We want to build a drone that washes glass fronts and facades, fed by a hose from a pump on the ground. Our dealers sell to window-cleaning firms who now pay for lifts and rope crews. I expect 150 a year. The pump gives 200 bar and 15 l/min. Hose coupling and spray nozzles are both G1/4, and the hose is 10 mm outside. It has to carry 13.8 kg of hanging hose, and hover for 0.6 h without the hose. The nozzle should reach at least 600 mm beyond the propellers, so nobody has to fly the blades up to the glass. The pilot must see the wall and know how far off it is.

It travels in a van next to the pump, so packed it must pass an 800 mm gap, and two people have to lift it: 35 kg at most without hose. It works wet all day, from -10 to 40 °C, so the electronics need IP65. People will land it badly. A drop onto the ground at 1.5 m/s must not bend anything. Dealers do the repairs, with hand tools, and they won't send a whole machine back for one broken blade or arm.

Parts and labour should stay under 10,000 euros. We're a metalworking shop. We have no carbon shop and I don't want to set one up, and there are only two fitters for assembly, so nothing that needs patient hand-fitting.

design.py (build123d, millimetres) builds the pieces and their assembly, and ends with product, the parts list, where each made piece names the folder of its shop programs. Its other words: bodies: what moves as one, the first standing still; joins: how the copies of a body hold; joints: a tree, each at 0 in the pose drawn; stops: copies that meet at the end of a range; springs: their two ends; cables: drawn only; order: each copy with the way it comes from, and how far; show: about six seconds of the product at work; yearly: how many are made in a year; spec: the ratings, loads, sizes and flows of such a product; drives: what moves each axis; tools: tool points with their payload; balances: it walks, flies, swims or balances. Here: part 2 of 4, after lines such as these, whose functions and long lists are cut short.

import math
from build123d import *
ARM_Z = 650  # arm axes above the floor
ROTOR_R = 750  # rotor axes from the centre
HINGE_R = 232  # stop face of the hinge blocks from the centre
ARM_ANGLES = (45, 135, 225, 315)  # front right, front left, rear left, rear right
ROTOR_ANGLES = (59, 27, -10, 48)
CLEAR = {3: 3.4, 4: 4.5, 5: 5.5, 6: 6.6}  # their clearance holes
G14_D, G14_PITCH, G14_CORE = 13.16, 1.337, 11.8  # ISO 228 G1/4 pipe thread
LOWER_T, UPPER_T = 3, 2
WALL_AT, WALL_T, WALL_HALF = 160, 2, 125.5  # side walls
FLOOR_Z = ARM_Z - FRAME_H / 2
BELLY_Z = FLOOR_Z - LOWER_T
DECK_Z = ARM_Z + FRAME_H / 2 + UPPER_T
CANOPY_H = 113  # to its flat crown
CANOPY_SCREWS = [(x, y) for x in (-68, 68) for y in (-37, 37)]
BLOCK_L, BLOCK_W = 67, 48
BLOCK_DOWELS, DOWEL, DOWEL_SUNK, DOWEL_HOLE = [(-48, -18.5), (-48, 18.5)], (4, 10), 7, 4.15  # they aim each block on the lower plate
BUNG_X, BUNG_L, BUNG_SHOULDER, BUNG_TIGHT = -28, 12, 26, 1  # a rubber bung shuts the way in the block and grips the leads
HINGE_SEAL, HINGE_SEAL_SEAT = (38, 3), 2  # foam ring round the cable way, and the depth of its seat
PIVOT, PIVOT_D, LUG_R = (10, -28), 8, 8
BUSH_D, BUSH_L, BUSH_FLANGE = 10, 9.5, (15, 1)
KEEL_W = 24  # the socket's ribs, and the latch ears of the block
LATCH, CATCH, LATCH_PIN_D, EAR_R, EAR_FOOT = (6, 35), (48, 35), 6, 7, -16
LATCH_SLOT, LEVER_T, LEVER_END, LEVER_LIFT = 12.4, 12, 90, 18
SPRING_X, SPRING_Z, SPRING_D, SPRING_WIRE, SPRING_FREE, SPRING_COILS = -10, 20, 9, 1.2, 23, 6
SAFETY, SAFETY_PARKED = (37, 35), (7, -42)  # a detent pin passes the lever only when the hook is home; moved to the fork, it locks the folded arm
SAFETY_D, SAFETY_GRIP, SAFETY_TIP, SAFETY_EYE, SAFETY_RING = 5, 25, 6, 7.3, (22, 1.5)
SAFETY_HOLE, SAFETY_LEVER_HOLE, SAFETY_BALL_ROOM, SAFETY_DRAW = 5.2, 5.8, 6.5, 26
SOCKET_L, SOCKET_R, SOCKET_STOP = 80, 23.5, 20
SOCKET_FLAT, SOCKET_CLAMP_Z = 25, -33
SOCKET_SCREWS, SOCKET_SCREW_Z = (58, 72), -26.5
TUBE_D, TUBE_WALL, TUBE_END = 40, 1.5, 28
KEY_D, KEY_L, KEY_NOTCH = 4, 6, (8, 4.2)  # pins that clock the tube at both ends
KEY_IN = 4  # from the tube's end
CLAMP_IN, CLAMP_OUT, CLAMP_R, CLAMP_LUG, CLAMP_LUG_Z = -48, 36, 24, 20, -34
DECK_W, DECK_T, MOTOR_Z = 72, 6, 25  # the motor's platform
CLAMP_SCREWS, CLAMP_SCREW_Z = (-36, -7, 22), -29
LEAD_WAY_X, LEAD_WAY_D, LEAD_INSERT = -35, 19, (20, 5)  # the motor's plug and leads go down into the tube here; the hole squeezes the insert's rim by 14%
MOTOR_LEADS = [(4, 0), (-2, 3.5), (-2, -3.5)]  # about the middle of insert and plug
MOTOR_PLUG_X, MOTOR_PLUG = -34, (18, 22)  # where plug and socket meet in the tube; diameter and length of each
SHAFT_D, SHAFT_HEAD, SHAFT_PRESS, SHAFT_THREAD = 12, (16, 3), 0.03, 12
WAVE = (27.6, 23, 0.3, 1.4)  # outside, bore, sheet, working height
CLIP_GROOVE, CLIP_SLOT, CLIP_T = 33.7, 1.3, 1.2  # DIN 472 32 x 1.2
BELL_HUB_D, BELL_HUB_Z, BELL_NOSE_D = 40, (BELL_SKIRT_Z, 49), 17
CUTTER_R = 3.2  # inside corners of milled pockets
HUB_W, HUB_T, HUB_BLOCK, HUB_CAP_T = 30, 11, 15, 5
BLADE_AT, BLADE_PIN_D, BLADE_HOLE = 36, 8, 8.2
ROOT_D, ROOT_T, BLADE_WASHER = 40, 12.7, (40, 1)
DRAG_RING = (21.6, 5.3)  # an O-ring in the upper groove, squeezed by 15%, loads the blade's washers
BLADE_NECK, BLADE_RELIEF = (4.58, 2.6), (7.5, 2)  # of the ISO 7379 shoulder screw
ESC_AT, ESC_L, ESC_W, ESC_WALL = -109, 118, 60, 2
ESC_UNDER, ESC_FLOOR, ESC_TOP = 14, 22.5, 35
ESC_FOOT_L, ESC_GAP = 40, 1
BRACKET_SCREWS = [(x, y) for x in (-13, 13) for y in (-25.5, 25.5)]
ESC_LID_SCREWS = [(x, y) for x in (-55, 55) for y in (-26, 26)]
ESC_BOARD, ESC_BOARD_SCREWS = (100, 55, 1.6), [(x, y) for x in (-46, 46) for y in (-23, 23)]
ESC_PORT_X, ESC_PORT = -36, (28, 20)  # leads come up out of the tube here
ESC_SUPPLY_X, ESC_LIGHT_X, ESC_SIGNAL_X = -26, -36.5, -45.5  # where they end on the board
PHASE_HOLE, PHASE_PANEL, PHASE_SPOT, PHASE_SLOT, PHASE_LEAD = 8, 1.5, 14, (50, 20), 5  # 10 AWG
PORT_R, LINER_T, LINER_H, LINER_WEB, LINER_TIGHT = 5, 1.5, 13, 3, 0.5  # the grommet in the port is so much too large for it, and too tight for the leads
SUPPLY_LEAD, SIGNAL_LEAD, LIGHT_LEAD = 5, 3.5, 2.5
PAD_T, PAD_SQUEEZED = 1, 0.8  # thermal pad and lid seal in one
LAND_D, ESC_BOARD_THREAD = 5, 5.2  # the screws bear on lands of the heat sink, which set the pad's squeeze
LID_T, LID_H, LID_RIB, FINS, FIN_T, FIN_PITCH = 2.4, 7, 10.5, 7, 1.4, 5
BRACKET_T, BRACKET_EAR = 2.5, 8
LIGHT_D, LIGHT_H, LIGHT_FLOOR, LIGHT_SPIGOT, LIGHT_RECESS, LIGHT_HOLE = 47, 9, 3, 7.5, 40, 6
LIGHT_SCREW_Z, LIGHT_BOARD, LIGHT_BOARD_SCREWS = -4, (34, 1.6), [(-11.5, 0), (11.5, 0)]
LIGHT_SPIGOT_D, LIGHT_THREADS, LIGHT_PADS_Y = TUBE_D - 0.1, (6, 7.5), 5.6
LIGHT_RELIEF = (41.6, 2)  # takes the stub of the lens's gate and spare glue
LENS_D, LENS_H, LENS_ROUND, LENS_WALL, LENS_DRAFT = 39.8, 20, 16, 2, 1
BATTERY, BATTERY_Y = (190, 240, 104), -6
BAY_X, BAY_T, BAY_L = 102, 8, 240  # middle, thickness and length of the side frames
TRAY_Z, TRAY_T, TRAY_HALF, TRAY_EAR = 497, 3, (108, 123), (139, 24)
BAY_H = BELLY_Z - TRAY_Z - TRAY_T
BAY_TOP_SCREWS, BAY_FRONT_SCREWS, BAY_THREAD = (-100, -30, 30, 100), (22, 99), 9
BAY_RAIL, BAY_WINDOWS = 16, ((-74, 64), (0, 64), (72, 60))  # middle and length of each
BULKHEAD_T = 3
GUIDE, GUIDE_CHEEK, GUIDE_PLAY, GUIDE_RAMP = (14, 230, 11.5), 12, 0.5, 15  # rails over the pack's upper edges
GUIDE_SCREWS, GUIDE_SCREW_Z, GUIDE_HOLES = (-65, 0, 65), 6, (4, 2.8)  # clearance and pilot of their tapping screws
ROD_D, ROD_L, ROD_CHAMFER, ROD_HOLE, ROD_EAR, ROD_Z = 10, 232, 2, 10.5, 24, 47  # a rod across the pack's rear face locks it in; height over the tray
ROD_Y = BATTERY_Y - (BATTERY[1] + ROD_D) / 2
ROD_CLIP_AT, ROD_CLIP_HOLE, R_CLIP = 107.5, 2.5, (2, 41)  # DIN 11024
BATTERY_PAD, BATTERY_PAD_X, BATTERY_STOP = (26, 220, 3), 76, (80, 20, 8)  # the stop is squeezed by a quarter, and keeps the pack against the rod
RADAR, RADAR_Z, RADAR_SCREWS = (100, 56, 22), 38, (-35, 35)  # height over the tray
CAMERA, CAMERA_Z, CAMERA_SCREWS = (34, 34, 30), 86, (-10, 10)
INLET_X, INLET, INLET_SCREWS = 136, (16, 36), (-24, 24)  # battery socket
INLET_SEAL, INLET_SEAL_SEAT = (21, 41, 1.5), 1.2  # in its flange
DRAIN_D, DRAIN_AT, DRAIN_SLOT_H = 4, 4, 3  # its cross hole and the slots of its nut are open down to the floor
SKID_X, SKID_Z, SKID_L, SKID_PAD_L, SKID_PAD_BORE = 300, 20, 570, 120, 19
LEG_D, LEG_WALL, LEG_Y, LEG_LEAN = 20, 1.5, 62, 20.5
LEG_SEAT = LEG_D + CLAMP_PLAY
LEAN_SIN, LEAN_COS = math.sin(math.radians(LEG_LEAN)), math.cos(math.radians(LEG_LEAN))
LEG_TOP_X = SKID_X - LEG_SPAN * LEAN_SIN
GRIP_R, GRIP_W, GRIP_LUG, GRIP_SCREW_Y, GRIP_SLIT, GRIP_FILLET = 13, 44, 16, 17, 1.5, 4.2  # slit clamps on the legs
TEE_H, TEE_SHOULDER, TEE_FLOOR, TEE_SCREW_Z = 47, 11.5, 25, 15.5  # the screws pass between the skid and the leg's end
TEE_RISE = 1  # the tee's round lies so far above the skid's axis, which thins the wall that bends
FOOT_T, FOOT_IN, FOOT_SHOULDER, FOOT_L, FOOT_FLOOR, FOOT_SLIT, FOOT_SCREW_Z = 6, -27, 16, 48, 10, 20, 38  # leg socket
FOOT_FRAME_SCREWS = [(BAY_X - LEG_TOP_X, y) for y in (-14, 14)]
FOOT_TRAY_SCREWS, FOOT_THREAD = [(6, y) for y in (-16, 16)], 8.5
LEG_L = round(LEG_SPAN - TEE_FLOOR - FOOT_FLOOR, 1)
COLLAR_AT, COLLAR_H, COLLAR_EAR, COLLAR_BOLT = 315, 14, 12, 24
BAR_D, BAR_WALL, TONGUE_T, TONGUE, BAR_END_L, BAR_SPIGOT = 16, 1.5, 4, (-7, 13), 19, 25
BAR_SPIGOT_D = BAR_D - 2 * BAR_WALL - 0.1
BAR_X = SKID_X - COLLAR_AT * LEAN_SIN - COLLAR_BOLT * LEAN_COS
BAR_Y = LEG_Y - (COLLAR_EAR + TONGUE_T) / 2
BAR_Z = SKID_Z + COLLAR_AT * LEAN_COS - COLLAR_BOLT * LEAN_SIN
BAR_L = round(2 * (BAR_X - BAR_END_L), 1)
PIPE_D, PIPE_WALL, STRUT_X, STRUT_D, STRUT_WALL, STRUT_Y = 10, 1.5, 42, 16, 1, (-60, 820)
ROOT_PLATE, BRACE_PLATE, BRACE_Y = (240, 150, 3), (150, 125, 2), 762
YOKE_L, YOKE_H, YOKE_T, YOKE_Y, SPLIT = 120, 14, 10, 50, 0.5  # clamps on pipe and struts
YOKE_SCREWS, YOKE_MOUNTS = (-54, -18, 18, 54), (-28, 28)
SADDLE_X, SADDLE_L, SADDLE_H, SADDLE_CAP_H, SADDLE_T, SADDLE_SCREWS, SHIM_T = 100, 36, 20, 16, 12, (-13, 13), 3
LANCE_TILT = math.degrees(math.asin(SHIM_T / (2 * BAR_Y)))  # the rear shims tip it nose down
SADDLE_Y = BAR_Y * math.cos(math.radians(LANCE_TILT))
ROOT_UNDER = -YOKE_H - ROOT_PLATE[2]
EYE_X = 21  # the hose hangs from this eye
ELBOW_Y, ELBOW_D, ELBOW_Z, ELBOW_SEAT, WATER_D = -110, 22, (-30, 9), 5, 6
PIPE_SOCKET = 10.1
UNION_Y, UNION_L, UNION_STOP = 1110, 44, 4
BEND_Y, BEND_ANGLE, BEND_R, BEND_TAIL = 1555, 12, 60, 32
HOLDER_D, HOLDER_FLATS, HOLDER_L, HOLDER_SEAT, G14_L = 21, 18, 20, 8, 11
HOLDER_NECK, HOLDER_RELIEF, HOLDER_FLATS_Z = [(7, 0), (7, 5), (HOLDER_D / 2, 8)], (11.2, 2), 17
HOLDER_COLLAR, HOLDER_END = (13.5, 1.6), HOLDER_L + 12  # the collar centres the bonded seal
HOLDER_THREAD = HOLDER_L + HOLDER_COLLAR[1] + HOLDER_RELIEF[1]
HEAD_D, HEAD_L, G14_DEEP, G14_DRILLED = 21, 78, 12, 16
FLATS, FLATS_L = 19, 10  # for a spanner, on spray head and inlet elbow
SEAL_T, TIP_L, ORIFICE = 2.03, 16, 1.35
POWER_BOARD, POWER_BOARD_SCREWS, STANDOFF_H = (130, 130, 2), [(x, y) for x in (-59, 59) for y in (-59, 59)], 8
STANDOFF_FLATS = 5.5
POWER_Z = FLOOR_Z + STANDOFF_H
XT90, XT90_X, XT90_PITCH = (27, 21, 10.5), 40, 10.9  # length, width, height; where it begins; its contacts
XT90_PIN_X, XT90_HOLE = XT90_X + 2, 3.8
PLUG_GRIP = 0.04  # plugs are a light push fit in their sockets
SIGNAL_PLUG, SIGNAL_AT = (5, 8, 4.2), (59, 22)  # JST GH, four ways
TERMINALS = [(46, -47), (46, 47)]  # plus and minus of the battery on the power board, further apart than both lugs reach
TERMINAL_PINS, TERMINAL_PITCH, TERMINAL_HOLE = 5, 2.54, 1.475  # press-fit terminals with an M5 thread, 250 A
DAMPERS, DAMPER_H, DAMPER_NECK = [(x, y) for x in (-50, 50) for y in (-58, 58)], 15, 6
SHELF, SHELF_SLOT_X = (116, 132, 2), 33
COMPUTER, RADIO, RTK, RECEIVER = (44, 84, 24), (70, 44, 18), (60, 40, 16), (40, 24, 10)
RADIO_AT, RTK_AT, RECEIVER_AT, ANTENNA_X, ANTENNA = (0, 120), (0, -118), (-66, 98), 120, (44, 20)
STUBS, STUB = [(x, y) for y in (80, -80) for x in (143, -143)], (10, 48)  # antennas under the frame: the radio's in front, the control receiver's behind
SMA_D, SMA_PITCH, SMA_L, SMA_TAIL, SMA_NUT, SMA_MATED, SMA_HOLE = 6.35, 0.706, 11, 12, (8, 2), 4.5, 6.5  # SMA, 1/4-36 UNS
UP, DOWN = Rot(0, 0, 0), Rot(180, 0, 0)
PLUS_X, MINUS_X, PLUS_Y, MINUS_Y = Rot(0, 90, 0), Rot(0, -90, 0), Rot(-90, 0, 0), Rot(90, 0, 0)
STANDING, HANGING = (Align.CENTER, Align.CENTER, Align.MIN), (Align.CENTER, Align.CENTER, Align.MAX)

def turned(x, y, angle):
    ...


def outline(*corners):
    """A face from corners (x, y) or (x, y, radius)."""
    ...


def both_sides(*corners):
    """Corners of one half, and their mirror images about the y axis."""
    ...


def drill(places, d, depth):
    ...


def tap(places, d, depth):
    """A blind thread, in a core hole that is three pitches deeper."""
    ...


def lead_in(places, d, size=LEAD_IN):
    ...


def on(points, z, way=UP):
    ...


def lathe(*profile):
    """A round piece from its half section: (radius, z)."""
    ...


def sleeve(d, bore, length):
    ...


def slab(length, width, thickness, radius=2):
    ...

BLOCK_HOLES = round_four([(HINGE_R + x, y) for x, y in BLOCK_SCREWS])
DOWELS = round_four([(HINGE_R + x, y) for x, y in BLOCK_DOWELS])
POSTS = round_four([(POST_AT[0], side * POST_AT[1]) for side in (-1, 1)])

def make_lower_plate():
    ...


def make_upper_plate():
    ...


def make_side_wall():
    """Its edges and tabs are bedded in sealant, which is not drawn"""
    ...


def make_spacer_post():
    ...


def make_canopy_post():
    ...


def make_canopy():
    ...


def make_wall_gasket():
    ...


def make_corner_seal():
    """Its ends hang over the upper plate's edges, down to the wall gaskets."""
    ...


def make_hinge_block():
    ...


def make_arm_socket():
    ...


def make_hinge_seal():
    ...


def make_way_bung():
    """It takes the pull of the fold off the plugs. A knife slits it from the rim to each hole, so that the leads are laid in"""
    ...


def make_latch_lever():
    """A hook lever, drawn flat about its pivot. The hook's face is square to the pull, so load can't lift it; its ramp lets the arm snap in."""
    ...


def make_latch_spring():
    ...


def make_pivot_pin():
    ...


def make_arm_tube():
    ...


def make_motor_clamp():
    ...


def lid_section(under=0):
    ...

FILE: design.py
def make_controller_lid():
    with BuildPart() as lid:
        extrude(Plane.YZ * lid_section(), ESC_L / 2, both=True)
        with Locations(*ESC_LID_SCREWS, *ESC_BOARD_SCREWS):
            Cylinder(LAND_D / 2, PAD_SQUEEZED, align=HANGING)
        drill(on(ESC_LID_SCREWS, LID_H), CLEAR[3], LID_H + PAD_SQUEEZED)
        tap(on(ESC_BOARD_SCREWS, -PAD_SQUEEZED, DOWN), 3, ESC_BOARD_THREAD)
    return lid.part


def bracket_section():
    with BuildSketch(mode=Mode.PRIVATE) as section:
        Circle(TUBE_D / 2 + BRACKET_T)
        with Locations((0, -ESC_GAP - BRACKET_EAR / 2)):
            RectangleRounded(ESC_W, BRACKET_EAR, 1)
        Circle(TUBE_D / 2, mode=Mode.SUBTRACT)
        with Locations((0, -ESC_GAP)):
            Rectangle(ESC_W, TUBE_D, align=(Align.CENTER, Align.MIN), mode=Mode.SUBTRACT)
    return section.sketch


def make_controller_bracket():
    with BuildPart() as bracket:
        extrude(Plane.YZ * bracket_section(), ESC_FOOT_L / 2, both=True)
        drill(on(BRACKET_SCREWS, -ESC_GAP), CLEAR[4], BRACKET_EAR)
    return bracket.part


def make_thermal_pad():
    with BuildPart() as pad:
        add(slab(ESC_L, ESC_W, PAD_T, 1))
        drill(on(ESC_LID_SCREWS + ESC_BOARD_SCREWS, PAD_T), LAND_D, PAD_T)
    return pad.part


PORT_LEADS = [(ESC_SUPPLY_X - 3, -XT90_PITCH / 2, SUPPLY_LEAD), (ESC_SUPPLY_X - 3, XT90_PITCH / 2, SUPPLY_LEAD), (ESC_SIGNAL_X, 0, SIGNAL_LEAD), (ESC_LIGHT_X, 0, LIGHT_LEAD)]  # y from the port's middle


def make_port_grommet():
    """It shuts the port of the controller case and grips the leads, which are threaded before they get their plugs; its skirt lines the tube's port."""
    def rim(out):
        return RectangleRounded(ESC_PORT[0] + 2 * out, ESC_PORT[1] + 2 * out, PORT_R + out)

    with BuildPart() as grommet:
        for out, z, height, mode in ((LINER_T, 0, LINER_T, Mode.ADD), (LINER_TIGHT / 2, 0, -LINER_H, Mode.ADD), (LINER_TIGHT / 2 - LINER_T, LINER_T - LINER_WEB, -LINER_H, Mode.SUBTRACT)):
            with BuildSketch(Plane.XY.offset(z)) as level:
                add(rim(out))
            extrude(level.sketch, height, mode=mode)
        for x, y, d in PORT_LEADS:
            drill([Pos(x - ESC_PORT_X, y, LINER_T)], d - LINER_TIGHT, LINER_WEB)
    return grommet.part


def make_controller_board():
    with BuildPart() as board:
        add(slab(*ESC_BOARD, 3))
        drill(on(ESC_BOARD_SCREWS, ESC_BOARD[2]), 3.2, ESC_BOARD[2])
    return board.part


# ---- Navigation light ----
LIGHT_TAPS = [Pos(0, side * LIGHT_SPIGOT_D / 2, LIGHT_SCREW_Z) * way for side, way in ((1, PLUS_Y), (-1, MINUS_Y))]


def make_light_housing():
    r, spigot = LIGHT_D / 2, LIGHT_SPIGOT_D / 2
    with BuildPart() as housing:
        add(lathe((LIGHT_HOLE / 2, -LIGHT_SPIGOT), (spigot - 0.5, -LIGHT_SPIGOT), (spigot, 0.5 - LIGHT_SPIGOT), (spigot, 0), (r, 0), (r, LIGHT_H - 2), (r - 2, LIGHT_H),
                  (LIGHT_RECESS / 2, LIGHT_H), (LIGHT_RECESS / 2, LIGHT_FLOOR), (LIGHT_HOLE / 2, LIGHT_FLOOR)))
        with Locations((0, 0, LIGHT_FLOOR)):
            Cylinder(LIGHT_RELIEF[0] / 2, LIGHT_RELIEF[1], align=STANDING, mode=Mode.SUBTRACT)
        tap(on(LIGHT_BOARD_SCREWS, LIGHT_FLOOR), 3, LIGHT_THREADS[0])
        tap(LIGHT_TAPS, 3, LIGHT_THREADS[1])
    return housing.part


def lens_body(inset):
    """A drafted skirt, rounded into a dome."""
    r, high = LENS_D / 2 - inset, LENS_H - inset
    return lathe((0, 0), (r, 0), (r - high * math.tan(math.radians(LENS_DRAFT)), high, LENS_ROUND - inset), (0, high))


def make_light_lens():
    with BuildPart() as lens:
        add(lens_body(0))
        add(lens_body(LENS_WALL), mode=Mode.SUBTRACT)
    return lens.part


def make_light_board():
    with BuildPart() as board:
        add(sleeve(LIGHT_BOARD[0], LIGHT_HOLE, LIGHT_BOARD[1]))
        drill(on(LIGHT_BOARD_SCREWS, LIGHT_BOARD[1]), 3.2, LIGHT_BOARD[1])
    return board.part


# ---- Battery bay ----
BAY_FOOT_SCREWS = [leg * LEG_Y + y for leg in (-1, 1) for _, y in FOOT_FRAME_SCREWS]
BAY_TAPS = [*on([(x, BAY_H) for x in BAY_TOP_SCREWS], BAY_T / 2, PLUS_Y), *on([(x, 0) for x in BAY_FOOT_SCREWS], BAY_T / 2, MINUS_Y), *on([(BAY_L / 2, y) for y in BAY_FRONT_SCREWS], BAY_T / 2, PLUS_X)]
BULKHEAD_SCREWS = [(side * BAY_X, z) for side in (-1, 1) for z in BAY_FRONT_SCREWS]
BAY_GUIDE_HOLES = on([(x, BATTERY_PAD[2] + BATTERY[2] + GUIDE_SCREW_Z) for x in GUIDE_SCREWS], BAY_T)


def bay_frame_flat():
    with BuildSketch(mode=Mode.PRIVATE) as flat:
        with Locations((0, BAY_H / 2)):
            RectangleRounded(BAY_L, BAY_H, 2)
            for middle, length in BAY_WINDOWS:
                with Locations((middle, 0)):
                    RectangleRounded(length, BAY_H - 2 * BAY_RAIL, 12, mode=Mode.SUBTRACT)
        SlotCenterPoint((-BAY_L / 2 - ROD_D / 2, ROD_Z), (ROD_Y, ROD_Z), ROD_EAR)
        with Locations((ROD_Y, ROD_Z)):
            Circle(ROD_HOLE / 2, mode=Mode.SUBTRACT)
    return flat.sketch


def make_bay_frame():
    """Drawn flat: x points forward, y up."""
    with BuildPart() as frame:
        extrude(bay_frame_flat(), BAY_T)
        tap(BAY_TAPS, 4, BAY_THREAD)
        drill(BAY_GUIDE_HOLES, GUIDE_HOLES[0], BAY_T)
    return frame.part


def make_bulkhead():
    with BuildPart() as bulkhead:
        with BuildSketch():
            with Locations((0, BAY_H / 2)):
                RectangleRounded(2 * TRAY_HALF[0], BAY_H - 1, 4)
                with Locations((-73, 8), (73, 8)):
                    RectangleRounded(34, 72, 10, mode=Mode.SUBTRACT)
            with Locations(*BULKHEAD_SCREWS, *[(x, RADAR_Z) for x in RADAR_SCREWS]):
                Circle(CLEAR[4] / 2, mode=Mode.SUBTRACT)
            with Locations(*[(x, CAMERA_Z) for x in CAMERA_SCREWS]):
                Circle(CLEAR[3] / 2, mode=Mode.SUBTRACT)
        extrude(amount=BULKHEAD_T)
    return bulkhead.part


def make_battery_tray():
    (x, y), (ear, half) = TRAY_HALF, TRAY_EAR
    ears = [corner for leg in (-LEG_Y, LEG_Y) for corner in ((x, leg - half, 6), (ear, leg - half, 5), (ear, leg + half, 5), (x, leg + half, 6))]
    with BuildPart() as tray:
        with BuildSketch():
            add(outline(*both_sides((x, -y, 8), *ears, (x, y, 8))))
            with GridLocations(60, 110, 2, 2), GridLocations(0, 14, 1, 6):
                SlotOverall(48, 7, mode=Mode.SUBTRACT)
            with Locations(*[(side * (LEG_TOP_X + u), leg + v) for side in (-1, 1) for leg in (-LEG_Y, LEG_Y) for u, v in FOOT_FRAME_SCREWS + FOOT_TRAY_SCREWS]):
                Circle(CLEAR[4] / 2, mode=Mode.SUBTRACT)
        extrude(amount=TRAY_T)
    return tray.part


def make_battery_pad():
    return slab(*BATTERY_PAD)


def make_battery_stop():
    return slab(*BATTERY_STOP)


def make_battery_guide():
    """A lip over the pack and a cheek beside it, with a ramp at each end. The origin is on the bay frame, level with the pack's top."""
    (wide, long, high), cheek = GUIDE, BAY_X - (BAY_T + BATTERY[0]) / 2 - GUIDE_PLAY
    end, ramp = long / 2, long / 2 - GUIDE_RAMP
    with BuildPart() as guide:
        extrude(Plane.YZ * outline(*both_sides((ramp, GUIDE_PLAY), (end, 5), (end, high))), -wide)
        extrude(Plane.XY.offset(high) * outline((0, -end), (0, end), (-1, end), (-cheek, ramp), (-cheek, -ramp), (-1, -end)), -high - GUIDE_CHEEK)
        drill([Pos(0, y, GUIDE_SCREW_Z) * PLUS_X for y in GUIDE_SCREWS], GUIDE_HOLES[1], wide)
    return guide.part


ROD_CLIP_HOLES = [Pos(ROD_D / 2, 0, side * ROD_CLIP_AT) * PLUS_X for side in (1, -1)]


def make_battery_rod():
    with BuildPart() as rod:
        Cylinder(ROD_D / 2, ROD_L)
        chamfer(rod.edges().filter_by(GeomType.CIRCLE), ROD_CHAMFER)
        drill(ROD_CLIP_HOLES, ROD_CLIP_HOLE, ROD_D)
    return rod.part


# ---- Landing gear ----
def grip_section():
    """Round a leg: a sleeve with a screw lug on each side."""
    with BuildSketch(mode=Mode.PRIVATE) as section:
        Circle(GRIP_R)
        Rectangle(GRIP_LUG, GRIP_W)
        fillet([v for v in section.vertices() if 1 < abs(v.Y) < GRIP_R], GRIP_FILLET)
    return section.sketch


def grip_screws(z):
    return [Pos(GRIP_LUG / 2, side * GRIP_SCREW_Y, z) * PLUS_X for side in (-1, 1)]


DOWN_LEG = Rot(0, 180 - LEG_LEAN, 0)  # in a leg socket: z points down the leg


def foot_side():
    inner, outer = [(FOOT_SHOULDER * LEAN_SIN + s * GRIP_R * LEAN_COS, -FOOT_SHOULDER * LEAN_COS + s * GRIP_R * LEAN_SIN) for s in (-1, 1)]
    slope = LEAN_SIN / LEAN_COS
    return outline((FOOT_IN, 0), (FOOT_IN, -FOOT_T), (inner[0] + (inner[1] + FOOT_T) * slope, -FOOT_T, 6.2), inner, outer, (outer[0] + outer[1] * slope, 0))


def make_leg_socket():
    with BuildPart() as socket:
        extrude(Plane.XZ * foot_side(), GRIP_W / 2, both=True)
        extrude(DOWN_LEG * Pos(0, 0, FOOT_SHOULDER) * grip_section(), FOOT_L - FOOT_SHOULDER)
        drill([DOWN_LEG * Pos(0, 0, FOOT_L)], LEG_SEAT, FOOT_L - FOOT_FLOOR)
        lead_in([DOWN_LEG * Pos(0, 0, FOOT_L)], LEG_SEAT)
        with Locations(DOWN_LEG * Pos(0, 0, FOOT_SLIT)):
            Box(GRIP_SLIT, GRIP_W, FOOT_L, align=STANDING, mode=Mode.SUBTRACT)
        screws = [DOWN_LEG * place for place in grip_screws(FOOT_SCREW_Z)]
        drill(screws, 4, GRIP_LUG)
        drill(screws, CLEAR[4], GRIP_LUG / 2)
        drill(on(FOOT_FRAME_SCREWS, 0), CLEAR[4], FOOT_T + 1)
        tap(on(FOOT_TRAY_SCREWS, 0), 4, FOOT_THREAD)
    return socket.part


def make_skid_tee():
    """One slit and two screws grip both leg and skid."""
    with BuildPart() as tee:
        with BuildSketch(Plane.XZ):
            with Locations((0, TEE_RISE)):
                Circle(GRIP_R)
                Rectangle(2 * GRIP_R, TEE_SHOULDER - TEE_RISE, align=(Align.CENTER, Align.MIN))
        extrude(amount=GRIP_W / 2, both=True)
        extrude(Pos(0, 0, TEE_SHOULDER) * grip_section(), TEE_H - TEE_SHOULDER)
        drill([Pos(0, GRIP_W / 2, 0) * PLUS_Y], LEG_SEAT, GRIP_W)
        drill([Pos(0, 0, TEE_H)], LEG_SEAT, TEE_H - TEE_FLOOR)
        lead_in([Pos(0, GRIP_W / 2, 0) * PLUS_Y, Pos(0, -GRIP_W / 2, 0) * MINUS_Y, Pos(0, 0, TEE_H)], LEG_SEAT)
        Box(GRIP_SLIT, GRIP_W, TEE_H, align=STANDING, mode=Mode.SUBTRACT)
        drill(grip_screws(TEE_SCREW_Z), 4, GRIP_LUG)
        drill(grip_screws(TEE_SCREW_Z), CLEAR[4], GRIP_LUG / 2)
    return tee.part


def make_leg_collar():
    """The bolt draws the ring onto the leg; the ears' tips then bear on each other, so that it can't crush the tube."""
    with BuildPart() as collar:
        with BuildSketch() as section:
            Circle(GRIP_R)
            Rectangle(COLLAR_BOLT + 6, COLLAR_EAR, align=(Align.MAX, Align.CENTER))
            fillet([v for v in section.vertices() if -GRIP_R < v.X < 0], CUTTER_R)
            Circle(LEG_SEAT / 2, mode=Mode.SUBTRACT)
            Rectangle(COLLAR_BOLT + 6, GRIP_SLIT, align=(Align.MAX, Align.CENTER), mode=Mode.SUBTRACT)
        extrude(amount=COLLAR_H / 2, both=True)
        lead_in([Pos(0, 0, COLLAR_H / 2), Pos(0, 0, -COLLAR_H / 2) * DOWN], LEG_SEAT)
        drill([Pos(-COLLAR_BOLT, COLLAR_EAR / 2, 0) * PLUS_Y], CLEAR[5], COLLAR_EAR)
    return collar.part


def make_bar_end():
    """Bonded into a cross bar; the origin is its bolt hole."""
    r, spigot, end = BAR_D / 2, BAR_SPIGOT_D / 2, BAR_END_L + BAR_SPIGOT
    with BuildPart() as plug:
        add(lathe((0, TONGUE[0]), (r - 1, TONGUE[0]), (r, TONGUE[0] + 1), (r, BAR_END_L), (spigot, BAR_END_L), (spigot, end - 0.6), (spigot - 0.6, end), (0, end)))
        with Locations(*[(0, side * (TONGUE_T + BAR_D) / 2, TONGUE[1]) for side in (-1, 1)]):
            Box(BAR_D, BAR_D, 30, align=HANGING, mode=Mode.SUBTRACT)
        drill([Pos(0, r, 0) * PLUS_Y], CLEAR[5], BAR_D)
    return plug.part


def make_leg():
    return sleeve(LEG_D, LEG_D - 2 * LEG_WALL, LEG_L)


def make_skid():
    return sleeve(LEG_D, LEG_D - 2 * LEG_WALL, SKID_L)


def make_skid_pad():
    return sleeve(2 * SKID_Z, SKID_PAD_BORE, SKID_PAD_L)


def make_cross_bar():
    return sleeve(BAR_D, BAR_D - 2 * BAR_WALL, BAR_L)


# ---- Lance ----
def clamp_half(length, height, thick, tubes, screws, hole):
    """Half of a split clamp, drawn flat: the tubes run along z, the split lies along x."""
    with BuildPart(mode=Mode.PRIVATE) as half:
        with BuildSketch():
            add(outline(*both_sides((length / 2, SPLIT), (length / 2, height, 2))))
            for x, d in tubes:
                with Locations((x, 0)):
                    Circle(d / 2, mode=Mode.SUBTRACT)
        extrude(amount=thick / 2, both=True)
        drill([Pos(x, height, 0) * PLUS_Y for x in screws], hole, height)
    return half.part


LANCE_TUBES = [(-STRUT_X, STRUT_D), (0, PIPE_D), (STRUT_X, STRUT_D)]
YOKE_HOLES = [(x, y) for y in (-YOKE_Y, YOKE_Y) for x in YOKE_MOUNTS]
SADDLE_HOLES = [(side * SADDLE_X, bar * SADDLE_Y + y) for bar in (1, -1) for side in (1, -1) for y in SADDLE_SCREWS]


def make_lance_clamp_seat():
    return clamp_half(YOKE_L, YOKE_H, YOKE_T, LANCE_TUBES, YOKE_SCREWS + YOKE_MOUNTS, 4)


def make_lance_clamp_cap():
    return clamp_half(YOKE_L, YOKE_H, YOKE_T, LANCE_TUBES, YOKE_SCREWS, CLEAR[4])


def make_saddle_seat():
    return clamp_half(SADDLE_L, SADDLE_H, SADDLE_T, [(0, BAR_D)], SADDLE_SCREWS, 4)


def make_saddle_cap():
    return clamp_half(SADDLE_L, SADDLE_CAP_H, SADDLE_T, [(0, BAR_D)], SADDLE_SCREWS, CLEAR[4])


def make_saddle_shim():
    with BuildPart() as shim:
        add(slab(SADDLE_T, SADDLE_L + 4, SHIM_T))
        drill(on([(0, y) for y in SADDLE_SCREWS], SHIM_T), CLEAR[4], SHIM_T)
    return shim.part


def make_root_plate():
    with BuildPart() as plate:
        add(slab(*ROOT_PLATE, 6))
        drill(on(YOKE_HOLES + SADDLE_HOLES, ROOT_PLATE[2]), CLEAR[4], ROOT_PLATE[2])
        drill(on([(EYE_X, 0)], ROOT_PLATE[2]), CLEAR[6], ROOT_PLATE[2])
    return plate.part


def make_brace_plate():
    with BuildPart() as plate:
        add(slab(*BRACE_PLATE, 4))
        drill(on(YOKE_HOLES, BRACE_PLATE[2]), CLEAR[4], BRACE_PLATE[2])
    return plate.part


def make_lance_strut():
    return sleeve(STRUT_D, STRUT_D - 2 * STRUT_WALL, STRUT_Y[1] - STRUT_Y[0])


REAR_PIPE_L = UNION_Y - UNION_STOP - ELBOW_Y - ELBOW_SEAT
FRONT_PIPE_RUN = BEND_Y - UNION_Y - UNION_STOP
PIPE_END = Pos(0, FRONT_PIPE_RUN, -BEND_R) * Rot(-BEND_ANGLE, 0, 0) * Pos(0, BEND_TAIL, BEND_R) * PLUS_Y  # of the front pipe; z points along the jet


def make_rear_pipe():
    return sleeve(PIPE_D, PIPE_D - 2 * PIPE_WALL, REAR_PIPE_L)


def make_front_pipe():
    with BuildPart() as pipe:
        with BuildLine(Plane.YZ):
            Line((0, 0), (FRONT_PIPE_RUN, 0))
            bend = JernArc((FRONT_PIPE_RUN, 0), (1, 0), BEND_R, -BEND_ANGLE)
            PolarLine(bend @ 1, BEND_TAIL, -BEND_ANGLE)
        with BuildSketch(Plane.XZ):
            Circle(PIPE_D / 2)
            Circle(PIPE_D / 2 - PIPE_WALL, mode=Mode.SUBTRACT)
        sweep()
    return pipe.part


def spanner_flats(across, d, z, length):
    with Locations(*[(side * (across + d) / 2, 0, z) for side in (-1, 1)]):
        Box(d, d, length, align=HANGING, mode=Mode.SUBTRACT)


def make_inlet_elbow():
    r, (low, high) = ELBOW_D / 2, ELBOW_Z
    with BuildPart() as elbow:
        add(lathe((0, low), (r - 0.3, low), (r, low + 0.3), (r, high - 1.5), (r - 1.5, high), (0, high)))
        mouth = Pos(0, 0, low) * DOWN
        drill([mouth], G14_D, G14_DEEP)  # G1/4 for the hose coupling
        drill([mouth], G14_CORE, G14_DRILLED)
        drill([mouth], WATER_D, WATER_D / 2 - low)
        drill([Pos(0, r, 0) * PLUS_Y], PIPE_SOCKET, r - ELBOW_SEAT)
        drill([Pos(0, r, 0) * PLUS_Y], WATER_D - 1, r)
        spanner_flats(FLATS, ELBOW_D, low + FLATS_L, FLATS_L)
    return elbow.part


def make_nozzle_holder():
    r, thread, end = HOLDER_D / 2, G14_D / 2, HOLDER_END  # G1/4 for the spray head
    collar, step, neck = HOLDER_COLLAR[0] / 2, HOLDER_L + HOLDER_COLLAR[1], HOLDER_RELIEF[0] / 2
    with BuildPart() as holder:
        add(lathe((PIPE_SOCKET / 2, 0), *HOLDER_NECK, (r, HOLDER_L), (collar, HOLDER_L), (collar, step), (neck, step), (neck, HOLDER_THREAD), (thread, HOLDER_THREAD), (thread, end - 1), (thread - 1, end),
                  (WATER_D / 2, end), (WATER_D / 2, HOLDER_SEAT), (PIPE_SOCKET / 2, HOLDER_SEAT)))
        spanner_flats(HOLDER_FLATS, HOLDER_D, HOLDER_FLATS_Z, HOLDER_L)
    return holder.part


def make_spray_head():
    with BuildPart() as head:
        add(sleeve(HEAD_D, G14_CORE, HEAD_L))
        drill([DOWN, Pos(0, 0, HEAD_L)], G14_D, G14_DEEP)  # G1/4 at both ends
        spanner_flats(FLATS, HEAD_D, HEAD_L, FLATS_L)
    return head.part


# ---- Electronics ----
def make_power_board():
    with BuildPart() as board:
        add(slab(*POWER_BOARD, 5))
        drill(on(POWER_BOARD_SCREWS, POWER_BOARD[2]), 3.2, POWER_BOARD[2])
        drill(on([turned(XT90_PIN_X, side * XT90_PITCH / 2, 90 * k) for k in range(4) for side in (1, -1)], POWER_BOARD[2]), XT90_HOLE, POWER_BOARD[2])
        with Locations(*TERMINALS), GridLocations(TERMINAL_PITCH, TERMINAL_PITCH, TERMINAL_PINS, TERMINAL_PINS):
            Cylinder(TERMINAL_HOLE / 2, POWER_BOARD[2], align=STANDING, mode=Mode.SUBTRACT)
    return board.part


def make_avionics_shelf():
    with BuildPart() as shelf:
        with BuildSketch():
            RectangleRounded(*SHELF[:2], 8)
            with GridLocations(2 * SHELF_SLOT_X, 0, 2, 1):
                SlotOverall(70, 14, rotation=90, mode=Mode.SUBTRACT)
            with Locations(*DAMPERS):
                Circle(DAMPER_NECK / 2, mode=Mode.SUBTRACT)
        extrude(amount=SHELF[2])
    return shelf.part


# ---- Bought units ----
def make_battery():
    width, length, height = BATTERY
    with BuildPart() as pack:
        Box(width, length, height, align=STANDING)
        fillet(pack.edges(), 6)
        with BuildSketch(Plane.XZ.offset(length / 2)):
            with Locations((0, 66)):
                SlotOverall(70, 24)  # grip
        extrude(amount=-18, mode=Mode.SUBTRACT)
    return pack.part


def make_r_clip():
    wire, length = R_CLIP
    grip, loop, bend, y = (ROD_D + wire) / 2 + 0.05, 2.4 * wire, 2 * wire, 3.2 * wire
    x = math.sqrt((grip + bend) ** 2 - y ** 2)
    back = -x - math.sqrt((bend + loop) ** 2 - (y - loop) ** 2)
    f, g, tip = loop / (loop + bend), grip / (grip + bend), length + back - loop - wire / 2
    with BuildPart() as clip:
        with BuildLine() as path:
            Line((tip, 0), (back, 0))
            arc = TangentArc((back, 0), (back + f * (-x - back), loop + f * (y - loop)), tangent=(-1, 0))
            for end in ((-g * x, g * y), (g * x, g * y), (x + 0.77 * bend, y - 0.64 * bend)):
                arc = TangentArc(arc @ 1, end, tangent=arc % 1)
        with BuildSketch(Plane((tip, 0, 0), z_dir=(-1, 0, 0))):
            Circle(wire / 2)
        sweep(path=path.line)
    return clip.part


def make_safety_pin():
    r, tip = SAFETY_D / 2, -SAFETY_GRIP - SAFETY_TIP
    with BuildPart() as pin:
        add(lathe((0, tip), (r - 0.75, tip), (r, tip + 0.75), (r, 0), (4, 0), (4, 2), (r, 2), (r, 10, 0.8), (0, 10)))
        spanner_flats(3, SAFETY_D, 10, 8)
        drill([Pos(r, 0, SAFETY_EYE) * PLUS_X], 2.4, SAFETY_D)
        with Locations((SAFETY_HOLE / 2 - 1, 0, -SAFETY_GRIP - 1)):
            Sphere(1)  # the sprung ball stands out 0.45 behind the far ear and holds with 15 N; it is drawn pressed in, as it passes the holes
    return pin.part


def make_safety_ring():
    with BuildPart() as ring, Locations(Pos(0, 0, (SAFETY_RING[0] - SAFETY_RING[1]) / 2) * MINUS_Y):
        Torus((SAFETY_RING[0] - SAFETY_RING[1]) / 2, SAFETY_RING[1] / 2)
    return ring.part


def module(length, width, height, ribs=0):
    """A cased electronic unit."""
    with BuildPart(mode=Mode.PRIVATE) as unit:
        add(slab(length, width, height, 4))
        chamfer(unit.faces().sort_by(Axis.Z)[-1].edges(), 1.5)
        if ribs:
            with Locations((0, 0, height)), GridLocations(6, 0, ribs, 1):
                Box(3, width - 10, 3, align=HANGING, mode=Mode.SUBTRACT)
    return unit.part


def make_flight_computer():
    with BuildPart() as computer:
        add(module(*COMPUTER[:2], COMPUTER[2] - 8))
        with Locations((0, 0, COMPUTER[2] - 8)):
            add(module(38, 38, 8))  # the damped inertial block
    return computer.part


def make_data_radio():
    return module(*RADIO, ribs=9)


def make_rtk_receiver():
    return module(*RTK)


def make_control_receiver():
    return module(*RECEIVER)


def make_satellite_antenna():
    r, height = ANTENNA[0] / 2, ANTENNA[1]
    return lathe((0, 0), (r, 0), (r, height, 9), (0, height))


def make_antenna_socket():
    with BuildPart() as socket:
        add(lathe((0, -SMA_L), (SMA_D / 2 - 0.5, -SMA_L), (SMA_D / 2, 0.5 - SMA_L), (SMA_D / 2, 0), (2, 0), (2, SMA_TAIL), (0, SMA_TAIL)))
        add(hexagon(11, 0, 3))
    return socket.part


def make_stub_antenna():
    r, long = STUB[0] / 2, STUB[1]
    return lathe((0, SMA_MATED + 1.5), (SMA_D / 2, SMA_MATED + 1.5), (SMA_D / 2, 0), (r, 0), (r, 12), (r - 1, long, 3), (0, long))


def make_radar():
    with BuildPart() as radar:
        add(module(*RADAR))
        drill(on([(x, 0) for x in RADAR_SCREWS], 0, DOWN), 4, 9)
    return radar.part


def make_camera():
    with BuildPart() as camera:
        add(module(*CAMERA))
        with Locations((0, 0, CAMERA[2])):
            add(lathe((0, 0), (11, 0), (11, 9), (9, 9), (8, 7), (0, 8.5)))
        drill(on([(x, 0) for x in CAMERA_SCREWS], 0, DOWN), 3, 7)
    return camera.part


def make_battery_socket():
    with BuildPart() as socket:
        add(slab(INLET[0] + 8, 2 * INLET_SCREWS[1] + 10, 6, 3))
        with Locations((0, 0, -10)):
            add(slab(*INLET, 26, 3))
        with Locations((0, 0, -10)):
            add(slab(INLET[0] - 4, INLET[1] - 4, 9, 2), mode=Mode.SUBTRACT)
        drill(on([(0, y) for y in INLET_SCREWS], 6), 3, 6)
        with Locations((0, 0, INLET_SEAL_SEAT - INLET_SEAL[2])):
            add(make_inlet_seal(), mode=Mode.SUBTRACT)
    return socket.part


def make_inlet_seal():
    with BuildPart(mode=Mode.PRIVATE) as seal:
        add(slab(*INLET_SEAL, 5))
        add(slab(*INLET, INLET_SEAL[2], 3), mode=Mode.SUBTRACT)
    return seal.part


def make_battery_plug():
    with BuildPart() as plug:
        add(slab(INLET[0] - 4 + PLUG_GRIP, INLET[1] - 4, 9, 2))
        with Locations((0, 0, -24)):
            add(slab(*INLET, 24, 3))
    return plug.part


def keyed(width, height, x):
    """The section of an XT90 shell, across x: two corners are cut, so that it mates one way only."""
    return Plane.YZ.offset(x) * outline((-width / 2, -height / 2), (width / 2 - 2.5, -height / 2), (width / 2, 2.5 - height / 2), (width / 2, height / 2 - 2.5), (width / 2 - 2.5, height / 2), (-width / 2, height / 2))


def make_drive_socket():
    length, width, height = XT90
    with BuildPart() as socket:
        extrude(keyed(width, height, 0), length)
        extrude(keyed(width - 2.4, height - 2.4, length - 12), 12, mode=Mode.SUBTRACT)
        with Locations([(XT90_PIN_X - XT90_X, side * XT90_PITCH / 2, -height / 2) for side in (1, -1)]):
            Cylinder(XT90_HOLE / 2 - 0.15, 7)
    return socket.part


def make_drive_plug():
    _, width, height = XT90
    with BuildPart() as plug:
        extrude(keyed(width, height, 0), 18)
        extrude(keyed(width - 2.4 + PLUG_GRIP, height - 2.4, -12), 12)
    return plug.part


def make_signal_socket():
    length, width, height = SIGNAL_PLUG
    with BuildPart() as socket:
        Box(length, width, height, align=(Align.MIN, Align.CENTER, Align.CENTER))
        with Locations((1, 0, 0)):
            Box(length, width - 1.4, height - 1.4, align=(Align.MIN, Align.CENTER, Align.CENTER), mode=Mode.SUBTRACT)
    return socket.part


def make_signal_plug():
    length, width, height = SIGNAL_PLUG
    with BuildPart() as plug:
        Box(4, width - 1, height, align=(Align.MIN, Align.CENTER, Align.CENTER))
        Box(length - 1, width - 1.4 + PLUG_GRIP, height - 1.4, align=(Align.MAX, Align.CENTER, Align.CENTER))
    return plug.part


def make_motor_socket():
    r, long = MOTOR_PLUG[0] / 2, MOTOR_PLUG[1]
    return lathe((0, -long), (r, -long, 2), (r, 0), (r - 2, 0), (r - 2, -12), (0, -12))


def make_motor_plug():
    r, long, nose = MOTOR_PLUG[0] / 2, MOTOR_PLUG[1], (MOTOR_PLUG[0] + PLUG_GRIP) / 2 - 2
    return lathe((0, -11), (nose, -11, 0.5), (nose, 0), (r, 0), (r, long, 2), (0, long))


def make_lead_insert():
    with BuildPart() as insert:
        Cylinder(LEAD_INSERT[0] / 2, LEAD_INSERT[1], align=HANGING)
        drill(on(MOTOR_LEADS, 0), PHASE_LEAD, LEAD_INSERT[1])
    return insert.part

def make_damper():
    neck, top = DAMPER_NECK / 2, DAMPER_H + SHELF[2]
    return lathe((1.5, -UPPER_T - 2), (4, -UPPER_T - 2), (4, -UPPER_T), (neck, -UPPER_T), (neck, 0), (5, 0), (7, DAMPER_H / 2, 8), (5, DAMPER_H), (neck, DAMPER_H), (neck, top), (4, top), (4, top + 2), (1.5, top + 2))


def hexagon(flats, z, height):
    with BuildPart(mode=Mode.PRIVATE) as piece:
        with BuildSketch(Plane.XY.offset(z)):
            RegularPolygon(flats / 2, 6, major_radius=False)
        extrude(amount=height)
        corner, bevel = flats / math.sqrt(3), 0.06 * flats
        add(lathe((0, z), (flats / 2, z), (corner + 0.1, z + bevel), (corner + 0.1, z + height - bevel), (flats / 2, z + height), (0, z + height)), mode=Mode.INTERSECT)
    return piece.part


def make_phase_grommet():
    hole, bore, flange, lip = PHASE_HOLE / 2, (PHASE_LEAD - LINER_TIGHT) / 2, 6, 1.8
    return lathe((bore, -PHASE_PANEL - lip), (flange, -PHASE_PANEL - lip, 0.7), (flange, -PHASE_PANEL), (hole, -PHASE_PANEL), (hole, 0), (flange, 0), (flange, lip, 0.7), (bore, lip))


def make_breather():
    with BuildPart() as breather:
        add(lathe((0, -10), (6, -10), (6, 4), (8, 4), (8, 8, 1.5), (0, 8)))
        add(hexagon(17, 0, 4))
        drill([Pos(0, 0, -10) * DOWN], 7, 14)
        drill([Pos(0, 6, -DRAIN_AT) * PLUS_Y], DRAIN_D, 12)
    return breather.part


def make_breather_nut():
    """Castellated; its slots lie on the floor."""
    with BuildPart() as nut:
        add(hexagon(18, 0, 7))
        drill([Pos(0, 0, 7)], 12, 7)
        with PolarLocations(7.5, 6, 30):
            Box(5, DRAIN_D, DRAIN_SLOT_H, align=STANDING, mode=Mode.SUBTRACT)
    return nut.part


def make_gland():
    with BuildPart() as gland:
        add(lathe((0, -8), (6, -8), (6, 5.5), (8.35, 5.5), (8.35, 17), (6, 22), (0, 22)))
        add(hexagon(15, 0, 3.5))
        drill([Pos(0, 0, 22)], 4.2, 30)
    return gland.part


def make_coupling_plug():
    with BuildPart() as plug:
        add(lathe((0, G14_L), (G14_D / 2, G14_L), (G14_D / 2, 0), (10.5, 0), (10.5, -2), (6, -2), (6, -20), (5, -21), (5, -23), (6, -24), (6, -30), (0, -30)))
        add(hexagon(19, -9, 7))
        drill([Pos(0, 0, G14_L)], WATER_D, 50)
    return plug.part


def make_coupling_socket():
    return lathe((6, -11), (11, -11), (12, -12), (12, -32), (10, -34), (10, -48), (7.5, -50), (7.5, -76), (WATER_D / 2, -76), (WATER_D / 2, -30), (6, -30),
                 (6, -24), (5, -23), (5, -21), (6, -20))  # its locking balls lie in the plug's groove


def make_pipe_union():
    with BuildPart() as union:
        Cylinder(6.5, UNION_L)
        add(hexagon(15, -3, 6))
        for z in (-UNION_L / 2, UNION_L / 2 - 15):
            add(hexagon(17, z, 15))
        drill([Pos(0, 0, UNION_L / 2), Pos(0, 0, -UNION_L / 2) * DOWN], PIPE_D, UNION_L / 2 - UNION_STOP)
        drill([Pos(0, 0, UNION_L / 2)], PIPE_D - 2 * PIPE_WALL, UNION_L)
    return union.part


def make_nozzle_tip():
    with BuildPart() as tip:
        add(lathe((0, -G14_L), (G14_D / 2, -G14_L), (G14_D / 2, 0), (10.5, 0), (10.5, 2), (6, 2), (6, TIP_L - 2), (4, TIP_L), (0, TIP_L)))
        add(hexagon(17, 2, 7))
        drill([Pos(0, 0, -G14_L) * DOWN], 5, G14_L + TIP_L - 4)
        drill([Pos(0, 0, TIP_L)], ORIFICE, 5)
        extrude(Plane.YZ * outline((0, TIP_L - 2), (1, TIP_L), (-1, TIP_L)), 6, both=True, mode=Mode.SUBTRACT)  # spreads the jet to a fan
    return tip.part


def make_seal_ring():
    return sleeve(20.57, 16.2, SEAL_T)


def make_seal_lip():
    return lathe((6.87, 0.6), (7.2, -0.3), (7.5, -0.3), (8.09, 0), (8.09, SEAL_T), (7.5, SEAL_T + 0.3), (7.2, SEAL_T + 0.3), (6.87, SEAL_T - 0.6))


def make_eye_bolt():
    with BuildPart() as bolt:
        add(lathe((0, -13), (2.4, -13), (3, -12.4), (3, 0), (10, 0), (10, 2.7), (2.2, 6), (0, 6)))
        with Locations(Pos(0, 0, 18.3) * MINUS_Y):
            Torus(14, 4)
    return bolt.part


def make_tube_plug():
    """Its thin ribs bend back in the tube."""
    bore = LEG_D / 2 - LEG_WALL
    ribs = [corner for z in (-9.6, -7.2, -4.8, -2.4) for corner in ((bore - 1.2, z), (bore + 0.25, z), (bore + 0.25, z + 0.9), (bore - 1.2, z + 0.9))]
    return lathe((0, 0), (bore - 2.4, 0), (bore - 2.4, -11), (bore - 1.2, -11), *ribs, (bore - 1.2, 0), (LEG_D / 2, 0), (LEG_D / 2, 3, 1.2), (0, 3))


def make_bush():
    bore, r, (flange, t) = PIVOT_D / 2, BUSH_D / 2, BUSH_FLANGE
    return lathe((bore, t - BUSH_L), (r - 0.2, t - BUSH_L), (r, t - BUSH_L + 0.6), (r, 0), (flange / 2, 0), (flange / 2, t), (bore, t, 0.9))


def make_inner_ring(bearing):
    return sleeve(bearing[2], SHAFT_D, bearing[1])


def make_outer_ring(bearing):
    r, width, bore = bearing[0] / 2, bearing[1], bearing[2] / 2 + 0.3
    return lathe((bore, 0), (r - 0.3, 0), (r, 0.3), (r, width - 0.3), (r - 0.3, width), (bore, width))


def make_wave_spring():
    outside, bore, sheet, high = WAVE
    wave = (high - sheet) / 2
    edges = [Edge.make_spline([(*turned(d / 2, 0, a), wave + wave * math.cos(math.radians(3 * a))) for a in range(0, 360, 10)], periodic=True) for d in (bore, outside)]
    with BuildPart() as spring:
        extrude(Face.make_surface_from_curves(*edges), amount=sheet, dir=(0, 0, 1))
    return spring.part


def make_circlip():
    outer, lug, back, hole, gap = CLIP_GROOVE / 2, 5.4, 3.2, 2.5, 6.6
    reach, across = outer - lug + hole, gap / 2 + hole
    turn = math.asin(across / reach)
    with BuildPart() as ring:
        with BuildSketch():
            Circle(outer + back)
            with Locations((0, -0.2 * back)):
                Circle(outer - 0.8 * back, mode=Mode.SUBTRACT)
            with Locations(Rot(0, 0, math.degrees(turn))), Locations((-gap / 4, -outer)):
                Rectangle(2 * hole + gap / 2, 2 * lug)
            mirror(about=Plane.YZ)
            Circle(outer, mode=Mode.INTERSECT)
            Rectangle(gap, 2 * outer, align=(Align.CENTER, Align.MAX), mode=Mode.SUBTRACT)
            with Locations(*[(side * across, -reach * math.cos(turn)) for side in (-1, 1)]):
                Circle(hole / 2, mode=Mode.SUBTRACT)
        extrude(amount=CLIP_T)
    return ring.part


def socket_screw(head, d, length, key, key_depth):
    """A shank under the head's profile, with a hexagon socket."""
    with BuildPart(mode=Mode.PRIVATE) as screw:
        add(lathe((0, -length), (0.38 * d, -length), (d / 2, 0.12 * d - length), (d / 2, 0), *head, (0, head[-1][1])))
        with BuildSketch(Plane.XY.offset(head[-1][1])):
            RegularPolygon(key / 2, 6, major_radius=False)
        extrude(amount=-key_depth, mode=Mode.SUBTRACT)
    return screw.part


def make_cap_screw(d, length):
    r, key = {3: (2.75, 2.5), 4: (3.5, 3), 5: (4.25, 4)}[d]
    return socket_screw([(r, 0), (r, 0.9 * d), (r - 0.1 * d, d)], d, length, key, 0.55 * d)


def make_button_screw(d, length):
    r, high = 0.95 * d, 0.55 * d
    return socket_screw([(r, 0), (r, 0.15 * high), (0.9 * r, 0.4 * high), (0.7 * r, 0.75 * high), (0.41 * r, high)], d, length, {3: 2, 4: 2.5}[d], 0.6 * high)


def make_tapping_screw(d, length):
    return lathe((0, -length), (0.1 * d, -length), (d / 2, 0.8 * d - length), (d / 2, 0), (0.95 * d, 0), (0.95 * d, 0.83 * d, 0.35 * d), (0, 0.83 * d))


def make_blade_screw():
    r, shoulder, relief = BLADE_PIN_D / 2, HUB_BLOCK + HUB_CAP_T, BLADE_RELIEF[0] / 2
    with BuildPart() as screw:
        add(socket_screw([(r, 0), (r, shoulder - BLADE_RELIEF[1]), (relief, shoulder - BLADE_RELIEF[1]), (relief, shoulder), (6.5, shoulder), (6.5, shoulder + 5), (6, shoulder + 5.5)], 6, HUB_T, 4, 3.3))
        with Locations((0, 0, -BLADE_NECK[1])):
            add(sleeve(BLADE_PIN_D, *BLADE_NECK), mode=Mode.SUBTRACT)
    return screw.part


def make_drag_ring():
    with BuildPart() as ring:
        Torus(sum(DRAG_RING) / 2, DRAG_RING[1] / 2)
    return ring.part


def make_lock_nut(d):
    flats, metal, high = {5: (8, 4.7, 6.2), 6: (10, 5.2, 7)}[d]
    with BuildPart() as nut:
        add(hexagon(flats, 0, metal))
        with Locations((0, 0, metal)):
            Cone(0.47 * flats, 0.4 * flats, high - metal, align=STANDING)
        drill([Pos(0, 0, high)], d, high)
    return nut.part


def make_hexagon_nut(flats, d, height):
    with BuildPart() as nut:
        add(hexagon(flats, 0, height))
        drill([Pos(0, 0, height)], d, height)
    return nut.part


def make_standoff():
    with BuildPart() as standoff:
        Cylinder(0.59 * STANDOFF_FLATS, STANDOFF_H, align=STANDING)
        chamfer(standoff.edges().filter_by(GeomType.CIRCLE), 0.08 * STANDOFF_FLATS)
        with BuildSketch():
            RegularPolygon(STANDOFF_FLATS / 2, 6, major_radius=False, rotation=30)
        extrude(amount=STANDOFF_H, mode=Mode.INTERSECT)
        drill([Pos(0, 0, STANDOFF_H)], 3, STANDOFF_H)
    return standoff.part


def make_dowel(d, length):
    return lathe((0, 0), (0.4 * d, 0), (d / 2, 0.1 * d), (d / 2, length - 0.1 * d), (0.4 * d, length), (0, length))


# ---- Where the assemblies stand ----
ARMS = [Pos(0, 0, ARM_Z) * Rot(0, 0, angle) for angle in ARM_ANGLES]
HINGES = [arm * Pos(HINGE_R, 0, 0) for arm in ARMS]
PODS = [arm * Pos(ROTOR_R, 0, 0) for arm in ARMS]
SAFETIES = [hinge * Pos(SAFETY[0], -KEEL_W / 2, SAFETY[1]) * MINUS_Y for hinge in HINGES]
MOTORS = [pod * Pos(0, 0, MOTOR_Z) for pod in PODS]
ROTORS = [Pos(motor.position) * Rot(0, 0, angle) for motor, angle in zip(MOTORS, ROTOR_ANGLES)]
HUBS = [rotor * Pos(0, 0, BELL_HUB_Z[1]) for rotor in ROTORS]
BLADE_SEATS = [hub * Rot(0, 0, angle) * Pos(BLADE_AT, 0, HUB_T) for hub in HUBS for angle in (0, 180)]
BLADES = [seat * Pos(0, 0, BLADE_WASHER[1] + ROOT_T / 2) for seat in BLADE_SEATS]
ESCS = [pod * Pos(ESC_AT, 0, 0) for pod in PODS]
ESC_BOARDS = [esc * Pos(0, 0, ESC_TOP) * DOWN for esc in ESCS]
MOTOR_PLUG_Z = TUBE_WALL + (MOTOR_PLUG[0] - TUBE_D) / 2
MOTOR_PLUGS = [pod * Pos(MOTOR_PLUG_X, 0, MOTOR_PLUG_Z) * PLUS_X for pod in PODS]
LIGHTS = [pod * Pos(CLAMP_OUT, 0, 0) * PLUS_X for pod in PODS]
QUARTERS = [Rot(0, 0, 90 * k) for k in range(4)]
WALLS = [quarter * Pos(WALL_AT, 0, ARM_Z) * Rot(0, 0, 90) * MINUS_Y for quarter in QUARTERS]
OUTLETS = [Pos(0, 0, POWER_Z + POWER_BOARD[2]) * Rot(0, 0, angle) for angle in ARM_ANGLES]
SIDES = [Rot(0, 0, 0), Rot(0, 0, 180)]
FEET = [side * Pos(LEG_TOP_X, y, TRAY_Z) for side in SIDES for y in (LEG_Y, -LEG_Y)]
TEES = [side * Pos(SKID_X, y, SKID_Z) * Rot(0, -LEG_LEAN, 0) for side in SIDES for y in (LEG_Y, -LEG_Y)]
SKID_ENDS = [side * Pos(SKID_X, end * SKID_L / 2, SKID_Z) * way for side in SIDES for end, way in ((1, PLUS_Y), (-1, MINUS_Y))]
BAR_ENDS = [Pos(side * BAR_X, bar * BAR_Y, BAR_Z) * way for bar in (1, -1) for side, way in ((1, MINUS_X), (-1, PLUS_X))]
BAR_BOLTS = [Pos(side * BAR_X, bar * (BAR_Y - TONGUE_T / 2), BAR_Z) * way for bar, way in ((1, MINUS_Y), (-1, PLUS_Y)) for side in (1, -1)]
BULKHEAD = Pos(0, BAY_L / 2, TRAY_Z + TRAY_T) * Rot(0, 0, 180) * MINUS_Y
LANCE = Pos(0, 0, BAR_Z) * Rot(-LANCE_TILT, 0, 0) * Pos(0, 0, SADDLE_H + SHIM_T / 2 - ROOT_UNDER)
YOKES = [LANCE * Pos(0, plate + y, 0) for plate in (0, BRACE_Y) for y in (-YOKE_Y, YOKE_Y)]
SADDLES = [LANCE * Pos(side * SADDLE_X, bar * SADDLE_Y, ROOT_UNDER - SADDLE_H - SHIM_T * (bar < 0)) * Rot(0, 0, 90) for bar in (1, -1) for side in (1, -1)]
FRONT_PIPE = LANCE * Pos(0, UNION_Y + UNION_STOP, 0)
HOLDER = FRONT_PIPE * PIPE_END * Pos(0, 0, -HOLDER_SEAT)
SPRAY_HEAD = HOLDER * Pos(0, 0, HOLDER_L + SEAL_T)
NOZZLE = SPRAY_HEAD * Pos(0, 0, HEAD_L + SEAL_T)
COUPLING = LANCE * Pos(0, ELBOW_Y, ELBOW_Z[0] - SEAL_T)
SEALS = [COUPLING, HOLDER * Pos(0, 0, HOLDER_L), SPRAY_HEAD * Pos(0, 0, HEAD_L)]
EYE = LANCE * Pos(EYE_X, 0, ROOT_UNDER) * DOWN
BATTERY_Z = TRAY_Z + TRAY_T + BATTERY_PAD[2]
ROD = Pos(0, ROD_Y, TRAY_Z + TRAY_T + ROD_Z) * PLUS_X


def copies(piece, frames, *places):
    """The piece at each of the places, in each of the frames."""
    return [frame * place * piece for frame in frames for place in places or [UP]]


if __name__ == "__main__":
    m3x6, m3x8, m3x10, m3x12, m4x10 = (make_button_screw(*size) for size in ((3, 6), (3, 8), (3, 10), (3, 12), (4, 10)))
    m4x12, m4x16, m4x20, m4x25, m4x40, m5x12, m5x20, m5x25 = (make_cap_screw(*size) for size in ((4, 12), (4, 16), (4, 20), (4, 25), (4, 40), (5, 12), (5, 20), (5, 25)))
    latch_pin, key_pin, m6_nut = make_dowel(LATCH_PIN_D, KEEL_W), make_dowel(KEY_D, KEY_L), make_lock_nut(6)
    assembly = Compound(children=[
        Pos(0, 0, BELLY_Z) * make_lower_plate(),  # Lower plate-1
        Pos(0, 0, DECK_Z - UPPER_T) * make_upper_plate(),  # Upper plate-1
        *copies(make_side_wall(), WALLS),  # Side wall
        *copies(make_wall_gasket(), QUARTERS, Pos(0, 0, BELLY_Z)),  # Wall gasket
        *copies(make_corner_seal(), QUARTERS, Pos(0, 0, BELLY_Z)),  # Corner seal
        *copies(make_spacer_post(), on(POSTS, FLOOR_Z)),  # Spacer post
        *copies(m4x10, on(BLOCK_HOLES + POSTS, BELLY_Z, DOWN)),  # Lower plate screw
        *copies(m4x10, on(BLOCK_HOLES + POSTS, DECK_Z)),  # Upper plate screw
        Pos(0, 0, BELLY_Z) * make_canopy(),  # Canopy-1
        *copies(make_canopy_post(), on(CANOPY_SCREWS, DECK_Z)),  # Canopy post
        *copies(m4x10, on(CANOPY_SCREWS, DECK_Z - UPPER_T, DOWN)),  # Canopy post screw
        *copies(sleeve(9, 4.3, 0.8), on(CANOPY_SCREWS, BELLY_Z + CANOPY_H)),  # Canopy washer
        *copies(m4x10, on(CANOPY_SCREWS, BELLY_Z + CANOPY_H + 0.8)),  # Canopy screw
        *copies(make_hinge_block(), HINGES),  # Hinge block
        *copies(make_dowel(*DOWEL), on(DOWELS, FLOOR_Z + DOWEL_SUNK, DOWN)),  # Block dowel
        *copies(make_way_bung(), HINGES, Plane.YZ.offset(BUNG_X).location),  # Way bung
        *copies(make_pivot_pin(), HINGES, Pos(PIVOT[0], BLOCK_W / 2, PIVOT[1]) * PLUS_Y),  # Pivot pin
        *copies(m6_nut, HINGES, Pos(PIVOT[0], -BLOCK_W / 2, PIVOT[1]) * MINUS_Y),  # Pivot nut
        *copies(make_latch_lever(), HINGES, Pos(LATCH[0], LEVER_T / 2, LATCH[1]) * MINUS_Y),  # Latch lever
        *copies(latch_pin, HINGES, Pos(LATCH[0], -KEEL_W / 2, LATCH[1]) * PLUS_Y),  # Latch pin
        *copies(make_latch_spring(), HINGES, Pos(SPRING_X, 0, SPRING_Z)),  # Latch spring
        *copies(make_arm_socket(), HINGES),  # Arm socket
        *copies(make_hinge_seal(), HINGES, Pos(HINGE_SEAL_SEAT, 0, 0) * MINUS_X),  # Hinge seal
        *copies(make_bush(), HINGES, Pos(PIVOT[0], KEEL_W / 2, PIVOT[1]) * PLUS_Y, Pos(PIVOT[0], -KEEL_W / 2, PIVOT[1]) * MINUS_Y),  # Pivot bush
        *copies(latch_pin, HINGES, Pos(CATCH[0], -KEEL_W / 2, CATCH[1]) * PLUS_Y),  # Catch pin
        *copies(make_safety_pin(), SAFETIES),  # Safety pin
        *copies(make_safety_ring(), SAFETIES, Pos(0, 0, SAFETY_EYE) * Rot(80, 0, 0)),  # Safety pin ring
        *copies(key_pin, HINGES, Pos(SOCKET_STOP + KEY_IN, 0, SOCKET_FLAT - KEY_L - 0.3)),  # Socket key pin
        *copies(m4x20, HINGES, *[Pos(x, KEEL_W / 2, SOCKET_SCREW_Z) * PLUS_Y for x in SOCKET_SCREWS]),  # Socket screw
        *copies(make_arm_tube(), HINGES, Pos(SOCKET_STOP, 0, 0)),  # Arm tube
        *copies(make_motor_clamp(), PODS),  # Motor clamp
        *copies(key_pin, PODS, Pos(TUBE_END - KEY_IN, 0, MOTOR_Z - KEY_L - 0.3)),  # Clamp key pin
        *copies(m5x20, PODS, *[Pos(x, CLAMP_LUG / 2, CLAMP_SCREW_Z) * PLUS_Y for x in CLAMP_SCREWS]),  # Motor clamp screw
